We sell driveline spares for all-terrain vehicles of 360 to 750 cm³ and need the driven pulley of their rubber V-belt transmission, sold as one complete unit.
It sits on the gearbox input shaft and must change the ratio by itself, with nothing for the rider to do.

1. Volume is 20,000 a year, at a works cost of 45 euros or less.
2. The belt is 30 mm wide at its top and 13 mm deep, with a 26° included angle and its line of pull 3 mm below the top. Its outside runs at 200 mm diameter in low gear and must come down to 125 mm or less at full shift.
3. In low gear the belt's centre lies 53 mm from the shaft's shoulder. It moves away from the gearbox as the ratio rises.
4. From that shoulder, the shaft has a plain 29 mm shank up to 35 mm and a DIN 5480 W 25 x 1.25 x 18 spline from 41 to 81 mm. The nut's 29 mm washer seats at 121.5 mm and is tightened to 93 N m. Workshops hold the pulley with a tool that has three 15 mm pins, 10 mm long, on an 87 mm circle.
5. Torque is 150 N m in low gear and 60 N m at full shift, clockwise seen from the nut. Speed reaches 8,000 rpm at full shift. On overrun the pulley must pass at least 15 N m, for engine braking.
6. To suit the engine pulley, the closing force without torque is 600 to 800 N in low gear and at most 1,150 N at full shift.
7. Room is 220 mm across and 145 mm from the shoulder. Mass is at most 3.3 kg.
8. It runs dry in a closed case with belt dust. No grease may reach the belt.
9. Workshops must be able to take up a belt worn 0.5 mm narrower without replacing a major part.
10. The maker is a driveline-parts shop. Its mills can index work but not rotate it during a cut, and it has no bonded bearing strip for stamping.

The designer's answer:

**How far the groove must open**

The belt's outside must fall from 200 to 125 mm, or 37.5 mm in radius. With 13° flanks that takes 2 × 37.5 × tan 13° = 17.3 mm of opening. I take 20 mm, which brings the belt to 113 mm. Its underside is then at 43.7 mm radius, still on the cones, which end at 43 mm. The sheave on the gearbox side stays fixed and the outer one slides, so the belt moves away from the gearbox.

**Why a spring alone cannot grip**

I assume 0.3 friction between belt and sheave. In low gear the pull acts at 97 mm, so 150 N m needs 150 / (2 × 0.3 × 0.097) × cos 13° = 2,510 N of closing force. The brief allows 800 N from the spring. The rest must come from the torque itself.

Half the torque enters through the sliding sheave. If that sheave follows a helix, the torque also pushes it shut. The lead is bounded on both sides:

- At 160 mm, 60 N m at full shift gives 1,010 + 1,180 = 2,190 N. Friction in the bushes, at the rollers and under the spring leaves about 1,730 N, where 1,815 N is needed.
- At 100 mm, overrun, which pushes the groove open, slips at just under 15 N m.

I choose 131 mm: 20 mm of stroke in 55° of turn. Full torque then adds 75,000 × 2π / 131 = 3,600 N, for 4,315 N in all. The helix is right-handed to suit the rotation.

**Slots between two bushes**

A face cam at the spring end would add its ramp to the length and would need a second ramp for overrun. Four helical slots through the sliding sleeve work both ways and use the space between its bushes. Rollers on four pins in the central post run in them, at 43° to the plane of rotation.

The belt wraps only half the pulley, so its squeeze acts about 59 mm off the axis and tries to tilt the sheave. With bushes 57 mm between centres, this tilt alone loads each with 4,315 × 59 / 57 = 4,470 N, or 9 MPa on 40 x 12 mm. At 0.1 friction that is about 890 N of drag. Bushes 25 mm apart would drag with 2,040 N and shift poorly.

The post is 40 mm in diameter. The pins need holes 6 mm deep, and 1.5 mm remains over the spline's root. A 35 mm post has only 5 mm of metal there.

Each roller carries 1,220 N from the belt's torque, and 1,520 N if the shaft nut takes 93 N m to undo while the sliding sheave is held. Contact on the slot wall then reaches about 1.6 GPa, so sleeve, rollers and pins are hardened to about 60 HRC.

**Aluminium sheaves on steel feet**

The two sheaves hold about 0.47 litre of metal: 1.3 kg in aluminium, 3.4 kg in iron. Iron would take the pulley past 5 kg. At 20,000 a year, die casting in A380 suits the price.

Bolted flanges would add screws, tapped holes and machining to both halves. Instead each sheave is cast round a steel foot, 56 mm across and 21 mm long. Two ring grooves resist rocking, which at 4,315 × 0.059 = 255 N m in every turn must still be calculated for fatigue. Four notches take the torque, at worst the shaft nut's 93 N m, held through the sliding sheave: about 70 MPa on the aluminium at the notches.

The fixed sheave has twelve ribs behind a web of about 5.5 mm. The sliding sheave has no ribs behind its belt face, but thickens from about 4 mm near the rim to 8 mm at the root. Casting asks for draft and rounded roots. It also needs a band of bare steel for the die to close on and a spigot to grip while the belt face is turned true.

**A spring that does not wind up**

The spring is 65 mm outside, of 5.5 mm chrome-silicon wire with three active coils and 99 mm free length. Its rate is 14.75 N/mm. It gives 715 N at 50.5 mm and 1,010 N at 30.5 mm. One more coil would go solid at 33 mm, before full shift.

The sheave turns 55° under the spring. A steel ring with a dry lining like the bushes' lets it slip at about 1,010 × 0.1 × 0.032 = 3.2 N m, so the spring needs no hooks. The lining faces the steel seat above, as bare aluminium would wear it. A greased bronze ring would lie outside the seals, and speed would fling its film toward the belt. Plain plastic would sag, as the spring stands over the hub's open well. The shop has no lined strip, so the ring is bought ready stamped.

**Keeping the grease in**

Lip seals close both ends of the sleeve. A thin steel cover closes the slots, with an O-ring above and below them. The cover also traps pins and rollers, so neither needs a fastener. The pin holes are blind, so no grease escapes into the post.

**Making the rest, and buying**

The post would waste two thirds of a 2.5 kg bar, so it is forged in C45, then turned, broached, induction hardened and ground. The sleeve is turned from 16MnCr5 tube. Its slots are milled from indexed positions, since the mills cannot rotate the work, and its lower bores are finished after casting, which shrinks them. The cover is turned from tube. Pins and rollers are cold formed and ground. Spring seats are drawn, and the spacer is stamped. Bushes, the lined ring, lip seals, O-rings and the circlip are bought.

**Assembly from the nut end**

1. Drop the spacer over the post onto the fixed sheave's foot.
2. Press the bushes and lower seal into the sliding half, and slide it on. Fit the upper seal.
3. Push the pins through the slots into the post, then slide the rollers onto them from the well in the hub.
4. Add the O-rings, cover, lined ring with its lining up, lower seat, spring and upper seat.
5. Compress the spring and fit the circlip.

**Check against the brief**

- Cost: not costed; quotes against the 45 euros are needed before release. Cast-in feet, drawn seats, a stamped spacer and trapped pins serve it.
- Belt: met, 200 to 113 mm.
- Belt position and direction: met, 53 mm and away from the gearbox.
- Shaft and holding tool: met. The bore is 30 mm wide up to 37 mm and splined from 41 to 81 mm; the tool's holes are 16 mm wide and 12 mm deep, on 87 mm. The spline carries about 16 MPa, where C45 yields above 300 MPa.
- Nut: to be tested at 93 N m. Its washer fits, but rests on a flat ring only 1 mm wide, whose pressure must first be worked out from the nut's thread.
- Torque: at 0.3 friction on the belt, low gear needs 2,510 N. It has 4,315 N, less 890 N in the bushes, 380 N at the rollers and 110 N at the lined ring, which leaves 2,935 N. Full shift needs 1,815 N. It has 1,010 + 1,440 = 2,450 N, less 240, 140 and 155 N, which leaves 1,915 N. These losses assume 0.1 friction and leave out the sleeve's turn in its bushes. With only 100 N in hand at full shift, grip isn't shown. It must be recalculated with the turn, then tested; a shortfall needs a shorter lead. Strength is missed. I estimate 165 MPa at the worst spot of the sliding sheave against a yield of 160 MPa, and the load repeats every turn. This spot must be thickened to a fatigue calculation with the 4,315 N, and then tested; 0.35 kg is free for it. The fixed sheave needs the same calculation.
- 8,000 rpm: spin stress is about 16 MPa. Balance is to be tested; metal is drilled from the ribbed side.
- Overrun: about 17.5 N m by calculation, where 15 N m is needed, to be tested.
- Closing force: met, 715 N within 600 to 800 N, and 1,010 N under 1,150 N.
- Room and mass: met, 200 of 220 mm, 130 of 145 mm and 2.95 of 3.3 kg.
- Grease: to be tested at the seals and O-rings. Nothing outside them is greased. The lined ring runs dry on the zinc-plated seat, its friction and wear to be tested in belt dust.
- Worn belt: to be met with a spacer of 0.5 mm instead of 1 mm. The slots have 0.7 mm to spare, but the pulley must be stripped to change it. This frees a 715 N spring, so we'll sell the thin spacer in a workshop kit with a screw clamp. Neither is in the model yet, and the clamp must be drawn and tested. Its long bolt runs through the post, from a plate under the foot to a bell on the upper seat, and lets the seat up until the spring is slack. The bell has windows for the circlip pliers. The kit's instructions forbid opening the circlip without the clamp.

Some weak spots stay open. The spring keeps only 3 mm before solid, where EN 13906 asks for 4.5 mm, or 6.8 mm under changing load, so post and spring must grow by 4 mm. Its wire works at 920 MPa, or 1,035 MPa with the coil's curvature, so it must be peened, preset and calculated for fatigue. The slot walls are not ground, so the rollers share load unevenly until run in; contact and pins must be recalculated for that. One slot serves drive and overrun, which limits engine braking. There are no jacking holes for a pulley stuck on its shaft.

**Cracks to cure first**

The model that follows still has the thin sliding sheave, which holds up its release.

design.py (build123d, millimetres) builds the pieces and their assembly, and ends with product, the parts list, where each made piece names the folder of its shop programs. Its other words: bodies: what moves as one, the first standing still; joins: how the copies of a body hold; joints: a tree, each at 0 in the pose drawn; stops: copies that meet at the end of a range; followers: pushed along until they touch; springs: their two ends; order: each copy with the way it comes from, and how far; show: about six seconds of the product at work; stands: false if it is held, hung or bolted down; mounted: what a wall, door or bench holds; part_of: the larger machine; seat: steadied by a rider; yearly: how many are made in a year; spec: the ratings, loads, sizes and flows of such a product.

FILE: design.py
import math

from build123d import *


# The feet of post and sleeve, round which the sheaves are cast
ANCHOR_D, ANCHOR_L = 56, 21
RING_AT, RING_W, RING_DEPTH = 3.5, 3.5, 2.5  # two grooves hold the casting against rocking
KEY_W, KEY_DEPTH = 6, 2  # four notches between them take the torque
SHUT_OFF = 1  # bare steel on which the die closes
SPIGOT_D, SPIGOT_L, NOSE_D = 65, 8, 67  # the end of both castings' hubs

# Groove and sheaves; their heights count from the groove's middle plane
SPACER_T = 1  # sets the belt's slack
NOSE_L = 31  # the sleeve's foot under that plane
MID = ANCHOR_L + SPACER_T + NOSE_L  # that plane above the post's foot
SHEAVE_D = 200
RIM_GAP = 30  # takes a 30 mm variable-speed belt
CONE = 13  # half the groove's angle
LAND_D = 86  # flat middle of both belt faces
LAND = RIM_GAP / 2 - (SHEAVE_D - LAND_D) / 2 * math.tan(math.radians(CONE))
EDGE = 0.5  # chamfer of turned edges
DRAFT = 3
SLIP = 0.3  # play of sheet-metal rings on what centres them

# Movable sheave
RIM_T = 2.5
BACK = RIM_GAP / 2 + RIM_T
PHASE = -87  # direction of the first tool hole
POCKET_D, POCKET_WALL = 141, 45
LOBE_AT, LOBE_R, LOBE_BLEND = 77.5, 11, 10
FLOOR_TIP, FLOOR_SLOPE = 1, 8.5  # the recess's depth at the lobes' tips, and its fall toward the hub
HUB_D, HUB_TOP = 69, 21.5
SHOULDER_D, HUB_FLARE, HUB_BLEND, BOSS_BLEND = 71, 15, 5, 8
HOLE_D, HOLE_AT = 16, 43.5  # for the holding tool
HOLE_DEPTH = 12  # blind
BOSS_D, BOSS_TOP = 21.5, BACK + 2
LUG_D, LUG_W, LUG_FLANK = 76, 19, 60  # chucking lugs
PAD_AT, PAD_END, PAD_W, PAD_TOP, PAD_R = 36, 53, 12, BACK - 6, 4
EJECTOR_AT, EJECTOR_W, EJECTOR_END, EJECTOR_TOP, MARK_D, MARK_DEPTH = 61.5, 10, 66.5, BACK - 3, 7.5, 0.5  # a little low, so that the casting freezes sound
ROOT_D, ROOT_R = 70.5, 6  # blends the belt side into the hub, where the belt bends it most
DIMPLE_AT, DIMPLE_R, DIMPLE_TURNS = 40, 2.8, (-16, 16, 60)
WELL_D, WELL_FOOT_D, WELL_STEP, WELL_Z = 65, 59.5, 5, ANCHOR_L - NOSE_L  # room round the sleeve for its cover, and for putting in pins and rollers

# Fixed sheave
FIXED_RIM_T = 4.5
UNDER = -RIM_GAP / 2 - FIXED_RIM_T
RECESS_D, RECESS = NOSE_D + 2.5, NOSE_L + SPACER_T  # takes the other hub's nose
WEB, RIBS, RIB_T = 5, 12, 4  # the ribs stiffen and cool the web
RIB_FOOT = -RECESS - 8  # they run out at a flat angle on the hub's solid cone

# Post
POST_D, POST_L = 40, MID + 77
JOURNAL_D = POST_D - 0.04  # f7 in the bushes
MOUTH_D, MOUTH_DEPTH, BORE_D = 31, 8.5, 26
ENTRY_D = 30  # clears the gearbox shaft's shank
RELIEF_W, RELIEF_D = 2, POST_D - 0.4  # run-out of the grinding wheel
SPLINE_D, SPLINE_MODULE, SPLINES, SPLINE_PLAY = 25, 1.25, 18, 0.06  # DIN 5480 N 25 x 1.25 x 18 x 9H
SPLINE_BORE = SPLINE_D - 2 * SPLINE_MODULE
SPLINE_Z, SPLINE_TOP, SPLINE_LEAD = MID - 12, MID + 28, 2
GROOVE_D, GROOVE_W, GROOVE_TOP = 37.5, 1.85, POST_L - 3  # DIN 471, 40 x 1.75
NOSE_LEAD, GROOVE_LEAD = 1, 0.3  # chamfers that the seals pass

# Guide of the movable sheave
SLEEVE_D, SLEEVE_L = 50, NOSE_L + 46
SLEEVE_Z, SLEEVE_BORE = MID - NOSE_L, 40.6
BUSH_D, BUSH_L = 44, 12  # ISO 3547
SEAL_D, SEAL_W = 47, 4
BUSH_SEAT = SEAL_W + BUSH_L  # depth from the sleeve's ends
SEAT_STOCK = 0.04  # a side in the lower seats, which are fine bored once the sheave has shrunk onto the foot

# Torque cam: right-handed, so a belt that drives clockwise, seen from the spring, closes the groove
STROKE, TWIST, SPARE = 20, 55, 2  # SPARE: degrees of slot left for thinner spacers
LEAD = 360 * STROKE / TWIST
ROLLER_D, ROLLER_W = 12, 4.2
SLOT_W, SLOT_END_D = ROLLER_D + 0.4, ROLLER_D + 0.5
CAM_R, SLOT_Z = (SLEEVE_D + SLEEVE_BORE) / 4, NOSE_L + 2  # the slots' middle radius and lower ends
PINS, PIN_D, PIN_PLAY, PIN_DEPTH, PIN_SINK_D = 4, 7, 0.03, 6, 8  # in blind holes, so that the grease stays in
PIN_L, PIN_DOME = 10.8, 0.3  # the domed end runs on the cover
PIN_Z = SLEEVE_Z + SLOT_Z + STROKE

# Cover of the slots: it traps pins, rollers and grease, and turns with the sleeve
COVER_D, COVER_BORE, COVER_L = 52, SLEEVE_D + 0.1, SLEEVE_L - ANCHOR_L - 0.5
COLLAR_D, COLLAR_T, COLLAR_TOP = 54, 2, HUB_TOP - WELL_Z - 0.5  # lies under the thrust plate
ORING_D, CORD, GLAND_D, GLAND_W, GLAND_EDGE = 47.5, 1.5, 47.6, 2, 0.15  # O-rings at rest between sleeve and cover
GLANDS = ANCHOR_L + 3, SLEEVE_L - BUSH_SEAT + 2  # under and over the slots

# Spring and seats
PLATE_D, PLATE_T = 69.5, 2  # its dry lining faces the lower seat
CUP_D, CUP_H, CUP_T, CUP_R = 69.5, 18.5, 1, 1.5
CUP_Z = MID + HUB_TOP + PLATE_T
CAP_D, CAP_H, CAP_T, CAP_R = 70, 9.5, 2, 1.6
CAP_SINK, CAP_WELL_D, CAP_WELL_R, CAP_FLARE = 4.75, 49, 1.2, 8
CLIP_T, CLIP_B, CLIP_LUG, CLIP_GAP, CLIP_EYE, CLIP_TURN = 1.75, 4.4, 4.8, 10, 2, 62  # ordered with lower lugs than DIN 471, to lie in the cap's well
CAP_Z = GROOVE_TOP - CLIP_T + CAP_SINK  # the cap's crown
SPRING_D, WIRE, SPRING_TURN = 65, 5.5, 135
COILS = 3
FREE_L = 99
SPRING_Z = CUP_Z + CUP_T
SPRING_L = CAP_Z - CAP_T - SPRING_Z

# Turned outlines, as corners (r, z), (r, z, chamfer) or (r, z, -radius)
RIM = SHEAVE_D / 2
ANCHOR_RINGS = RING_AT, ANCHOR_L - RING_AT - RING_W
POST_MOUTH = [(MOUTH_D / 2, POST_L, EDGE), (MOUTH_D / 2, POST_L - MOUTH_DEPTH, -1), (BORE_D / 2, POST_L - MOUTH_DEPTH, EDGE),
              (BORE_D / 2, SPLINE_TOP + SPLINE_LEAD), (SPLINE_BORE / 2, SPLINE_TOP)]
POST_ENTRY = [(ENTRY_D / 2, 0, EDGE), (ENTRY_D / 2, SPLINE_Z - 2 * SPLINE_LEAD), (SPLINE_BORE / 2, SPLINE_Z)]
SLEEVE_END = [(SEAL_D / 2, 0, 0.3), (SEAL_D / 2, SEAL_W), (BUSH_D / 2, SEAL_W, 0.3), (BUSH_D / 2, BUSH_SEAT, -0.5), (SLEEVE_BORE / 2, BUSH_SEAT)]
COVER_OUTSIDE = [(COVER_D / 2, COVER_L, 0.2), (COVER_D / 2, COLLAR_TOP), (COLLAR_D / 2, COLLAR_TOP), (COLLAR_D / 2, COLLAR_TOP - COLLAR_T),
                 (COVER_D / 2, COLLAR_TOP - 2 * COLLAR_T), (COVER_D / 2, 0)]
COVER_INSIDE = [(COVER_BORE / 2 + 0.4, 0), (COVER_BORE / 2, 1.2), (COVER_BORE / 2, COVER_L)]  # with a lead-in for the O-rings


def turned(outline, mode=Mode.ADD):
    """Revolves an outline about z, into the part being built."""
    with BuildSketch(Plane.XZ) as section:
        Polygon(*[p[:2] for p in outline], align=None)
        for r, z, size in (p for p in outline if len(p) == 3):
            (chamfer if size > 0 else fillet)(section.vertices().sort_by_distance((r, z))[0], abs(size))
    return revolve(section.sketch, Axis.Z, mode=mode)


def lean(height, angle=DRAFT):
    return height * math.tan(math.radians(angle))


def floor(r):
    """Height of the conical floor of the movable sheave's recess."""
    return BACK - FLOOR_TIP - lean(LOBE_AT + LOBE_R - r, FLOOR_SLOPE)


def blend(edges, radius):
    """Fillets edges in a fixed order, so that the piece comes out the same each time."""
    fillet(sorted(edges, key=lambda e: [round(v, 2) for v in e.center()]), radius)


def at_height(part, z):
    return part.edges().filter_by(lambda e: all(abs((e @ t).Z - z) < 1e-3 for t in (0, 0.3, 1)))


def on_floor(edges):
    return edges.filter_by(lambda e: all(abs((p := e @ t).Z - floor(math.hypot(p.X, p.Y))) < 0.01 for t in (0, 0.3, 1)))


def groove(outer, root, z, wide, *edge):
    """Corners of a square groove, going up."""
    return [(outer / 2, z, *edge), (root / 2, z), (root / 2, z + wide), (outer / 2, z + wide, *edge)]


def hub_end(foot):
    """Corners of a casting's spigot, round the anchor that stands at this height."""
    end = foot + SHUT_OFF
    return [(0, end), (SPIGOT_D / 2, end, EDGE), (SPIGOT_D / 2, end + SPIGOT_L), (NOSE_D / 2, end + SPIGOT_L)]


def anchor():
    rings = [corner for z in ANCHOR_RINGS for corner in groove(ANCHOR_D, ANCHOR_D - 2 * RING_DEPTH, z, RING_W, EDGE)]
    with BuildPart() as foot:
        turned([(0, 0), (ANCHOR_D / 2, 0, EDGE), *rings, (ANCHOR_D / 2, ANCHOR_L), (0, ANCHOR_L)])
        with Locations((0, 0, ANCHOR_L / 2)), PolarLocations(ANCHOR_D / 2, PINS):
            Box(2 * KEY_DEPTH, KEY_W, ANCHOR_L - 2 * RING_AT - RING_W, mode=Mode.SUBTRACT)
    return foot.part


def pad(start, end, wide, top, draft):
    """A flat pad along x, which rises from the recess's floor."""
    with BuildPart() as raised:
        with BuildSketch(Plane.XY.offset(top)):
            with Locations(((start + end) / 2, 0)):
                RectangleRounded(end - start, wide, PAD_R)
        extrude(amount=floor(start) - 0.5 - top, taper=-draft)
        fillet(at_height(raised, top), 1.2)
    return raised.part


def make_movable_sheave():
    base = floor(HUB_D / 2) - 0.5
    with BuildPart() as recess:
        with BuildSketch(Plane.XY.offset(BACK)) as star:
            Circle(POCKET_D / 2)
            with PolarLocations(LOBE_AT, 6, 30):
                Circle(LOBE_R)
            fillet(star.vertices(), LOBE_BLEND)
        extrude(amount=base - BACK, taper=POCKET_WALL)
        turned([(0, 0), (RIM, 0), (RIM, floor(RIM)), (0, floor(0))], Mode.SUBTRACT)
    with BuildPart() as sheave:
        turned([*hub_end(-NOSE_L), (ROOT_D / 2, LAND, -ROOT_R), (LAND_D / 2, LAND), (RIM, RIM_GAP / 2, EDGE), (RIM, BACK, EDGE), (0, BACK)])
        add(recess.part, mode=Mode.SUBTRACT)
        blend(sheave.edges(Select.NEW) + on_floor(sheave.edges()).filter_by(lambda e: (e @ 0).Z > base + 1), 2)
        # Hub with three bosses, blended into the floor
        with BuildSketch(Plane.XY.offset(BOSS_TOP)) as trefoil:
            Circle(SHOULDER_D / 2)
            with PolarLocations(HOLE_AT / 2, 3):
                SlotCenterToCenter(HOLE_AT, BOSS_D)
            fillet(trefoil.vertices().sort_by_distance((0, 0))[:6], BOSS_BLEND)
        extrude(amount=base - 1 - BOSS_TOP, taper=-HUB_FLARE)
        blend(on_floor(sheave.edges(Select.LAST)).filter_by(lambda e: (e @ 0).Z < PAD_TOP + 1), HUB_BLEND)
        blend(at_height(sheave, BOSS_TOP), 2)
        turned([(0, base), (HUB_D / 2 + lean(HUB_TOP - base), base), (HUB_D / 2, HUB_TOP), (0, HUB_TOP)])
        # Chucking lugs, and the pads that the jaws rest on
        with BuildSketch(Plane.XY.offset(HUB_TOP)):
            with PolarLocations(HUB_D / 2 - 1.5, 3, 60):
                Trapezoid(LUG_W, LUG_D - HUB_D, LUG_FLANK, rotation=-90, align=(Align.CENTER, Align.MIN))
            Circle(LUG_D / 2, mode=Mode.INTERSECT)
        extrude(amount=base - HUB_TOP, taper=-DRAFT / 2)
        with PolarLocations(0, 3, 60):
            add(pad(PAD_AT, PAD_END, PAD_W, PAD_TOP, 35))
        # Ejector bosses and their marks
        with PolarLocations(0, 3):
            add(pad(HOLE_AT, EJECTOR_END, EJECTOR_W, EJECTOR_TOP, 12))
        blend(sheave.edges(Select.NEW), 1)
        with BuildSketch(Plane.XY.offset(EJECTOR_TOP)):
            with PolarLocations(EJECTOR_AT, 3):
                Circle(MARK_D / 2)
        extrude(amount=-MARK_DEPTH, mode=Mode.SUBTRACT)
        # Holes for the holding tool
        with BuildSketch(Plane.XY.offset(BOSS_TOP)):
            with PolarLocations(HOLE_AT, 3):
                Circle(HOLE_D / 2)
        extrude(amount=-HOLE_DEPTH, taper=DRAFT * 2 / 3, mode=Mode.SUBTRACT)
        blend(sheave.edges(Select.LAST).filter_by(GeomType.CIRCLE), 0.8)
        # Dimples in the belt side
        for turn in DIMPLE_TURNS:
            with Locations((0, 0, LAND)), PolarLocations(DIMPLE_AT, 3, turn):
                Sphere(DIMPLE_R, mode=Mode.SUBTRACT)
        # Well round the sleeve, and the room of the sleeve's foot
        turned([(0, HUB_TOP), (WELL_D / 2, HUB_TOP), (WELL_D / 2 - lean(HUB_TOP - WELL_STEP, DRAFT / 2), WELL_STEP, -5), (WELL_FOOT_D / 2 + lean(-WELL_Z), 0, -5),
                (WELL_FOOT_D / 2, WELL_Z, -1.5), (0, WELL_Z)], Mode.SUBTRACT)
        with Locations(Location((0, 0, -NOSE_L), (0, 0, -TWIST - PHASE))):
            add(anchor(), mode=Mode.SUBTRACT)
    return sheave.part


def make_fixed_sheave():
    wall, knee = RECESS_D / 2 + WEB, -RECESS - 2
    with BuildPart() as rib:
        with BuildSketch(Plane.XY.offset(RIB_FOOT)):
            Rectangle(RIM, RIB_T, align=(Align.MIN, Align.CENTER))
        extrude(amount=-RIB_FOOT, taper=-DRAFT / 2)
        turned([(wall - 2, knee), (RECESS_D / 2, RIB_FOOT), (RIM - 2 * WEB, UNDER), (RIM - WEB, UNDER + 2), (wall - 2, -LAND - 2)], Mode.INTERSECT)
    with BuildPart() as sheave:
        turned([*hub_end(-MID), (wall, knee, -3), (wall + lean(RECESS), -LAND - WEB, -3), (RIM - WEB, UNDER), (RIM, UNDER, EDGE), (RIM, -RIM_GAP / 2, EDGE),
                (LAND_D / 2, -LAND), (RECESS_D / 2 + lean(RECESS), -LAND, -1), (RECESS_D / 2, -RECESS, -3), (0, -RECESS)])
        with PolarLocations(0, RIBS, 180 / RIBS):
            add(rib.part)
        blend(sheave.edges(Select.NEW), 1)
        with Locations((0, 0, -MID)):
            add(anchor(), mode=Mode.SUBTRACT)
    return sheave.part


def spline_flanks():
    """Five points on each involute flank, in turn round the bore; 30 degrees pressure angle."""
    pitch_d, angle = SPLINES * SPLINE_MODULE, math.radians(30)
    space = math.pi * SPLINE_MODULE / 2 + (SPLINE_D - pitch_d - 1.1 * SPLINE_MODULE) * math.tan(angle) + SPLINE_PLAY
    involute = lambda a: math.tan(a) - a
    half = lambda d: space / pitch_d + involute(angle) - involute(math.acos(pitch_d * math.cos(angle) / d))
    polar = lambda d, a: (d / 2 * math.cos(a), d / 2 * math.sin(a))
    rising = [SPLINE_BORE + step * (SPLINE_D - SPLINE_BORE) / 4 for step in range(5)]
    return [[polar(d, 2 * math.pi * k / SPLINES + side * half(d)) for d in rising[::-side]] for k in range(SPLINES) for side in (-1, 1)]


def make_post():
    flanks, clip = spline_flanks(), groove(JOURNAL_D, GROOVE_D, GROOVE_TOP - GROOVE_W, GROOVE_W)
    with BuildPart() as post:
        add(anchor())
        Cylinder(ENTRY_D / 2 + 1, 2 * ANCHOR_L, mode=Mode.SUBTRACT)
        turned([(RELIEF_D / 2, 0), *groove(JOURNAL_D, RELIEF_D, ANCHOR_L, RELIEF_W)[2:], (*clip[0], GROOVE_LEAD), *clip[1:], (JOURNAL_D / 2, POST_L, NOSE_LEAD), *POST_MOUTH, *POST_ENTRY[::-1]])
        with BuildSketch():
            with BuildLine():
                for flank, following in zip(flanks, flanks[1:] + flanks[:1]):
                    ThreePointArc(flank[::2])
                    Line(flank[-1], following[0])
            make_face()
        extrude(amount=POST_L, mode=Mode.SUBTRACT)
        with Locations((0, 0, PIN_Z)), PolarLocations(POST_D / 2, PINS), Locations(Rot(0, 90, 0)):
            CounterSinkHole(PIN_D / 2, PIN_SINK_D / 2, PIN_DEPTH, 90)
    return post.part


def make_cam_sleeve():
    glands = [corner for z in GLANDS for corner in groove(SLEEVE_D, GLAND_D, z - GLAND_W / 2, GLAND_W, GLAND_EDGE)]
    with BuildPart() as slot:
        with BuildLine():
            path = Helix(LEAD, LEAD * (TWIST + SPARE) / 360, CAM_R, center=(0, 0, SLOT_Z))
        with BuildSketch(Plane(path @ 0, x_dir=(1, 0, 0), z_dir=path % 0)):
            Rectangle(8, SLOT_W)
        sweep(is_frenet=True)
        with Locations(*[Plane(p, z_dir=(p.X, p.Y, 0)) for p in (path @ 0, path @ 1)]):
            Cylinder(SLOT_END_D / 2, 9)
    with BuildPart() as sleeve:
        add(anchor())
        Cylinder(SEAL_D / 2 + 1, 2 * ANCHOR_L, mode=Mode.SUBTRACT)
        turned([(SLEEVE_D / 2, 0), *glands, (SLEEVE_D / 2, SLEEVE_L, EDGE), *[(x, SLEEVE_L - z, *edge) for x, z, *edge in SLEEVE_END], *SLEEVE_END[::-1]])
        with PolarLocations(0, PINS):
            add(slot.part, mode=Mode.SUBTRACT)
    return sleeve.part


def make_slot_cover():
    with BuildPart() as cover:
        turned([*COVER_OUTSIDE, *COVER_INSIDE])
    return cover.part


def make_cam_pin():
    r = (PIN_D - PIN_PLAY) / 2
    with BuildPart() as pin:
        with BuildSketch(Plane.XZ) as section:
            with BuildLine():
                Polyline((0, PIN_L), (0, 0), (r, 0), (r, PIN_L - PIN_DOME))
                TangentArc((0, PIN_L), (r, PIN_L - PIN_DOME), tangent=(1, 0))
            make_face()
            chamfer(section.vertices().sort_by_distance((r, 0))[0], EDGE)
        revolve(axis=Axis.Z)
    return pin.part


def flat_ring(outer, inner, high):
    with BuildPart() as ring:
        with BuildSketch():
            Circle(outer / 2)
            Circle(inner / 2, mode=Mode.SUBTRACT)
        extrude(amount=high)
    return ring.part


def make_roller():
    with BuildPart() as roller:
        turned([(PIN_D / 2, 0), (ROLLER_D / 2, 0, -0.2), (ROLLER_D / 2, ROLLER_W, -0.2), (PIN_D / 2, ROLLER_W)])
    return roller.part


def make_spacer():
    return flat_ring(ANCHOR_D, POST_D + SLIP, SPACER_T)


def make_thrust_plate():
    return flat_ring(PLATE_D, COVER_D + SLIP, PLATE_T)


def make_lower_seat():
    hole, outer, t = (COVER_D + SLIP) / 2, CUP_D / 2, CUP_T
    with BuildPart() as seat:
        turned([(hole, 0), (outer, 0, -CUP_R - t), (outer, CUP_H), (outer - t, CUP_H), (outer - t, t, -CUP_R), (hole, t)])
    return seat.part


def make_upper_seat():
    hole, well, outer, t = (POST_D + SLIP) / 2, CAP_WELL_D / 2, CAP_D / 2, CAP_T
    brim, mitre = well + lean(CAP_SINK, CAP_FLARE), lean(t, 45 - CAP_FLARE / 2)
    with BuildPart() as seat:
        turned([(hole, -CAP_SINK), (well, -CAP_SINK, -CAP_WELL_R), (brim, 0, -CAP_R - t), (outer, 0, -CAP_R - t), (outer, -CAP_H),
                (outer - t, -CAP_H), (outer - t, -t, -CAP_R), (brim + mitre, -t, -CAP_R), (well + mitre, -CAP_SINK - t, -CAP_WELL_R - t), (hole, -CAP_SINK - t)])
    return seat.part


def make_spring():
    with BuildPart() as spring:
        add(flat_ring(SPRING_D, SPRING_D - 2 * WIRE, SPRING_L))
        chamfer(spring.edges().filter_by(GeomType.CIRCLE), WIRE / 4)
    return spring.part


def make_bush():
    with BuildPart() as bush:
        turned([(POST_D / 2, 0, 0.3), (BUSH_D / 2, 0, EDGE), (BUSH_D / 2, BUSH_L, EDGE), (POST_D / 2, BUSH_L, 0.3)])
    return bush.part


def make_lip_seal():
    """Its air side lies on z = 0, and the lip points to the grease."""
    lip, case = JOURNAL_D / 2, SEAL_D / 2
    with BuildPart() as seal:
        turned([(lip + 0.4, 0), (lip + 1.4, 0), (lip + 1.8, 0.3), (lip + 2.2, 0), (case, 0, 0.3), (case, SEAL_W, 0.3), (case - 1, SEAL_W), (case - 1, 1.2), (lip + 1.6, 1.2), (lip + 0.8, SEAL_W - 0.4), (lip, SEAL_W - 1)])
    return seal.part


def make_o_ring():
    with BuildPart() as ring:
        Torus((ORING_D + CORD) / 2, CORD / 2)
    return ring.part


def make_circlip():
    inner, across = GROOVE_D / 2, CLIP_GAP / 2 + CLIP_LUG / 2
    with BuildPart() as clip:
        with BuildSketch():
            with Locations((0, 0.15 * CLIP_B)):
                Circle(inner + 0.85 * CLIP_B)  # it thins toward the lugs
            with Locations((-across, -inner), (across, -inner)):
                Rectangle(CLIP_LUG, inner)
            Circle(inner + CLIP_LUG, mode=Mode.INTERSECT)
            Circle(inner, mode=Mode.SUBTRACT)
            Rectangle(CLIP_GAP, POST_D, align=(Align.CENTER, Align.MAX), mode=Mode.SUBTRACT)
            down = math.sqrt((inner + CLIP_LUG - CLIP_EYE * 0.9) ** 2 - across**2)
            with Locations((-across, -down), (across, -down)):
                Circle(CLIP_EYE / 2, mode=Mode.SUBTRACT)
        extrude(amount=CLIP_T)
    return clip.part

if __name__ == "__main__":
    pin, roller, bush, seal, o_ring = make_cam_pin(), make_roller(), make_bush(), make_lip_seal(), make_o_ring()
    radial = [Rot(0, 0, 360 * k / PINS) * Pos(POST_D / 2, 0, PIN_Z) * Rot(0, 90, 0) for k in range(PINS)]
    ends = [Pos(0, 0, SLEEVE_Z), Pos(0, 0, SLEEVE_Z + SLEEVE_L) * Rot(180, 0, 0)]
    assembly = Compound(children=[
        Location() * make_post(),  # Post-1
        Location((0, 0, MID)) * make_fixed_sheave(),  # Fixed sheave-1
        Location((0, 0, ANCHOR_L)) * make_spacer(),  # Spacer-1
        Location((0, 0, MID), (0, 0, PHASE)) * make_movable_sheave(),  # Movable sheave-1
        Location((0, 0, SLEEVE_Z), (0, 0, -TWIST)) * make_cam_sleeve(),  # Cam sleeve-1
        *[end * Pos(0, 0, SEAL_W) * bush for end in ends],  # Bush
        *[end * seal for end in ends],  # Lip seal
        *[place * Pos(0, 0, 0.05) * roller for place in radial],  # Roller
        *[place * Pos(0, 0, -PIN_DEPTH) * pin for place in radial],  # Cam pin
        *[Pos(0, 0, SLEEVE_Z + z) * o_ring for z in GLANDS],  # Sleeve O-ring
        Location((0, 0, MID + WELL_Z)) * make_slot_cover(),  # Slot cover-1
        Location((0, 0, MID + HUB_TOP)) * make_thrust_plate(),  # Thrust plate-1
        Location((0, 0, CUP_Z)) * make_lower_seat(),  # Lower seat-1
        Location((0, 0, SPRING_Z), (0, 0, SPRING_TURN)) * make_spring(),  # Spring-1
        Location((0, 0, CAP_Z)) * make_upper_seat(),  # Upper seat-1
        Location((0, 0, GROOVE_TOP - CLIP_T), (0, 0, CLIP_TURN)) * make_circlip(),  # Circlip-1
    ])

ABOVE, BELOW, AXIS = [0, 0, 1], [0, 0, -1], {"at": [0, 0, 0], "axis": [0, 0, 1]}
OUTWARD = [[round(math.cos(a), 6), round(math.sin(a), 6), 0] for a in (2 * math.pi * k / PINS for k in range(PINS))]
ROLL = math.hypot(2 * math.pi * CAM_R, LEAD) / (math.pi * ROLLER_D)  # turns of a roller to one of the sheave
ROLLER_IN = (SLEEVE_D - POST_D) / 2 + 0.1  # a roller drops into the well, and slides so far onto its pin
PIN_DROP = MID + HUB_TOP + PIN_D / 2 + 0.3 - PIN_Z  # a pin goes over the hub into its slot, and so far down to its hole
TORQUE, BELT_R = 150, 97  # rating in N m, and the belt's pitch radius in low gear
PRELOAD = 81500 * WIRE**4 / (8 * (SPRING_D - WIRE) ** 3 * COILS) * (FREE_L - SPRING_L)  # N
NUT_TORQUE = 93  # N m on the shaft's nut; the cam bears it while a tool holds the movable sheave
SQUEEZE = PRELOAD + 1000 * TORQUE * math.pi / LEAD  # N on each belt face
FLANK_R, WRAP = 93, [math.radians(a) for a in range(-90, 91, 30)]  # the belt's even pressure as a row of loads
SIDES = ("Fixed", -1), ("Movable", 1)
product = {
    "name": "Driven pulley of an ATV belt transmission",
    "yearly": 20000,
    "part_of": "continuously variable belt transmission of an all-terrain vehicle",
    "pieces": {
        "Post": {"folder": "post", "material": "steel C45", "finish": "steel"},
        "Fixed sheave": {"folder": "fixed_sheave", "material": "aluminium A380", "finish": "aluminium"},
        "Movable sheave": {"folder": "movable_sheave", "material": "aluminium A380", "finish": "aluminium"},
        "Cam sleeve": {"folder": "cam_sleeve", "material": "case-hardening steel 16MnCr5", "finish": "steel"},
        "Slot cover": {"folder": "slot_cover", "material": "mild steel S235", "finish": "steel"},
        "Cam pin": {"folder": "cam_pin", "material": "bearing steel 100Cr6", "finish": "steel"},
        "Roller": {"folder": "roller", "material": "bearing steel 100Cr6", "finish": "steel"},
        "Spacer": {"folder": "spacer", "material": "steel DC01", "finish": "steel"},
        "Thrust plate": {"bought": "composite thrust washer 69.5 x 52.3 x 2, lined on one face, stamped to drawing", "material": "mild steel strip with sintered bronze and PTFE lining", "finish": "tin-plated steel", "grams": 25},
        "Lower seat": {"folder": "lower_seat", "material": "steel DC01", "finish": "zinc steel"},
        "Upper seat": {"folder": "upper_seat", "material": "steel DC01", "finish": "zinc steel"},
        "Spring": {"folder": "spring", "material": "spring steel", "finish": "blackened steel"},
        "Bush": {"bought": "wrapped composite bush 40 x 44 x 12", "material": "mild steel strip with sintered bronze and PTFE lining", "finish": "tin-plated steel", "grams": 24},
        "Lip seal": {"bought": "rotary shaft seal 40 x 47 x 4, springless, nbr", "material": "rubber NBR", "finish": "black rubber", "grams": 4},
        "Sleeve O-ring": {"bought": f"ORING {ORING_D}x{CORD}", "material": "rubber NBR"},
        "Circlip": {"bought": "shaft circlip 40 x 1.75 with low lugs, groove 37.5 x 1.85", "material": "spring steel", "finish": "blackened spring steel", "grams": 6},
    },
    # Pins and spacer are slip fits, shut in; only friction keeps seats and spring from turning. The plate rises with the lower seat; its turn with the hub is left out, as is the grease
    "bodies": {
        "post": ["Post-1", "Fixed sheave-1", "Spacer-1", "Spring-1", "Upper seat-1", "Circlip-1", *[f"Cam pin-{k + 1}" for k in range(PINS)]],
        **{f"roller {k + 1}": [f"Roller-{k + 1}"] for k in range(PINS)},
        "sheave": ["Movable sheave-1", "Cam sleeve-1", "Bush-1", "Bush-2", "Lip seal-1", "Lip seal-2", "Sleeve O-ring-1", "Sleeve O-ring-2", "Slot cover-1"],
        "seat": ["Thrust plate-1", "Lower seat-1"],
    },
    # The circlip is opened with pliers while a fixture holds the upper seat down
    "joins": [["Fixed sheave-1", "Post-1", "overmould"], ["Movable sheave-1", "Cam sleeve-1", "overmould"], ["Circlip-1", "Post-1", "snap"],
              *[[f"{piece}-{k}", "Cam sleeve-1", "press"] for piece in ("Bush", "Lip seal") for k in (1, 2)]],
    "joints": [
        *[{"name": f"roll {k + 1}", "type": "hinge", "on": "post", "moves": f"roller {k + 1}", "at": [0, 0, PIN_Z], "axis": way} for k, way in enumerate(OUTWARD)],
        {"name": "shift", "type": "screw", "on": "post", "moves": "sheave", **AXIS, "pitch": LEAD, "range": [0, TWIST]},
        {"name": "lift", "type": "slide", "on": "post", "moves": "seat", **AXIS, "range": [0, STROKE]},
    ],
    "stops": [{"joint": "shift", "at": 0, "between": ["Cam sleeve-1", "Spacer-1"]}, {"joint": "shift", "at": TWIST, "between": ["Cam sleeve-1", "Roller-1"]}],
    "followers": [{"joint": "lift", "between": ["Thrust plate-1", "Movable sheave-1"], "toward": -1}],
    "springs": [{"copy": "Spring-1", "from": ["seat", [0, 0, SPRING_Z]], "to": ["post", [0, 0, SPRING_Z + SPRING_L]]}],
    # Each sheave comes cast round its steel piece. The seals go over the circlip's groove on a thin fitting sleeve; the finished pulley is balanced by drilling its ribbed side
    "order": [
        {"put": ["Post-1"]},
        {"put": ["Fixed sheave-1"], "from": BELOW, "travel": 40},
        {"put": ["Spacer-1"], "from": ABOVE, "travel": POST_L},
        {"group": "movable half", "steps": [
            {"put": ["Cam sleeve-1"]},
            {"put": ["Movable sheave-1"], "from": BELOW, "travel": 60},
            {"put": ["Bush-1"], "from": BELOW, "travel": 20},
            {"put": ["Bush-2"], "from": ABOVE, "travel": 20},
            {"put": ["Lip seal-1"], "from": BELOW, "travel": 10}]},
        {"put": ["@movable half"], "from": ABOVE, "travel": POST_L},
        {"put": ["Lip seal-2"], "from": ABOVE, "travel": 40},
        *[{"put": [f"Cam pin-{k + 1}"], "path": [[(PIN_DEPTH + 0.1) * v for v in way], [0, 0, PIN_DROP], [15 * v for v in way]]} for k, way in enumerate(OUTWARD)],
        *[{"put": [f"Roller-{k + 1}"], "path": [[ROLLER_IN * v for v in way], [0, 0, 35]]} for k, way in enumerate(OUTWARD)],
        *[{"put": [copy], "from": ABOVE, "travel": 90}
          for copy in ("Sleeve O-ring-1", "Sleeve O-ring-2", "Slot cover-1", "Thrust plate-1", "Lower seat-1", "Spring-1", "Upper seat-1", "Circlip-1")],
    ],
    "stands": False,
    "mounted": ["Post-1"],
    "spec": {"size": [SHEAVE_D, SHEAVE_D, POST_L], "grams": 2950, "loads": [
        {"joint": "shift", "newton_metres": max(TORQUE / 2, NUT_TORQUE)},
        *[{"on": f"{side} sheave-1", "newtons": round(SQUEEZE / len(WRAP)), "way": [0, 0, way], "at": [FLANK_R * math.sin(a), -FLANK_R * math.cos(a), MID + way * (RIM_GAP / 2 - lean(RIM - FLANK_R, CONE))]}
          for side, way in SIDES for a in WRAP],
        *[{"on": f"{side} sheave-1", "newtons": round(500 * TORQUE / BELT_R), "way": [-1, 0, 0], "at": [0, -BELT_R, MID + way * RIM_GAP / 2]} for side, way in SIDES]]},
    "show": [{"move": {"shift": turn, **{f"roll {k + 1}": turn * ROLL for k in range(PINS)}}, "seconds": 3} for turn in (TWIST, 0)],
}
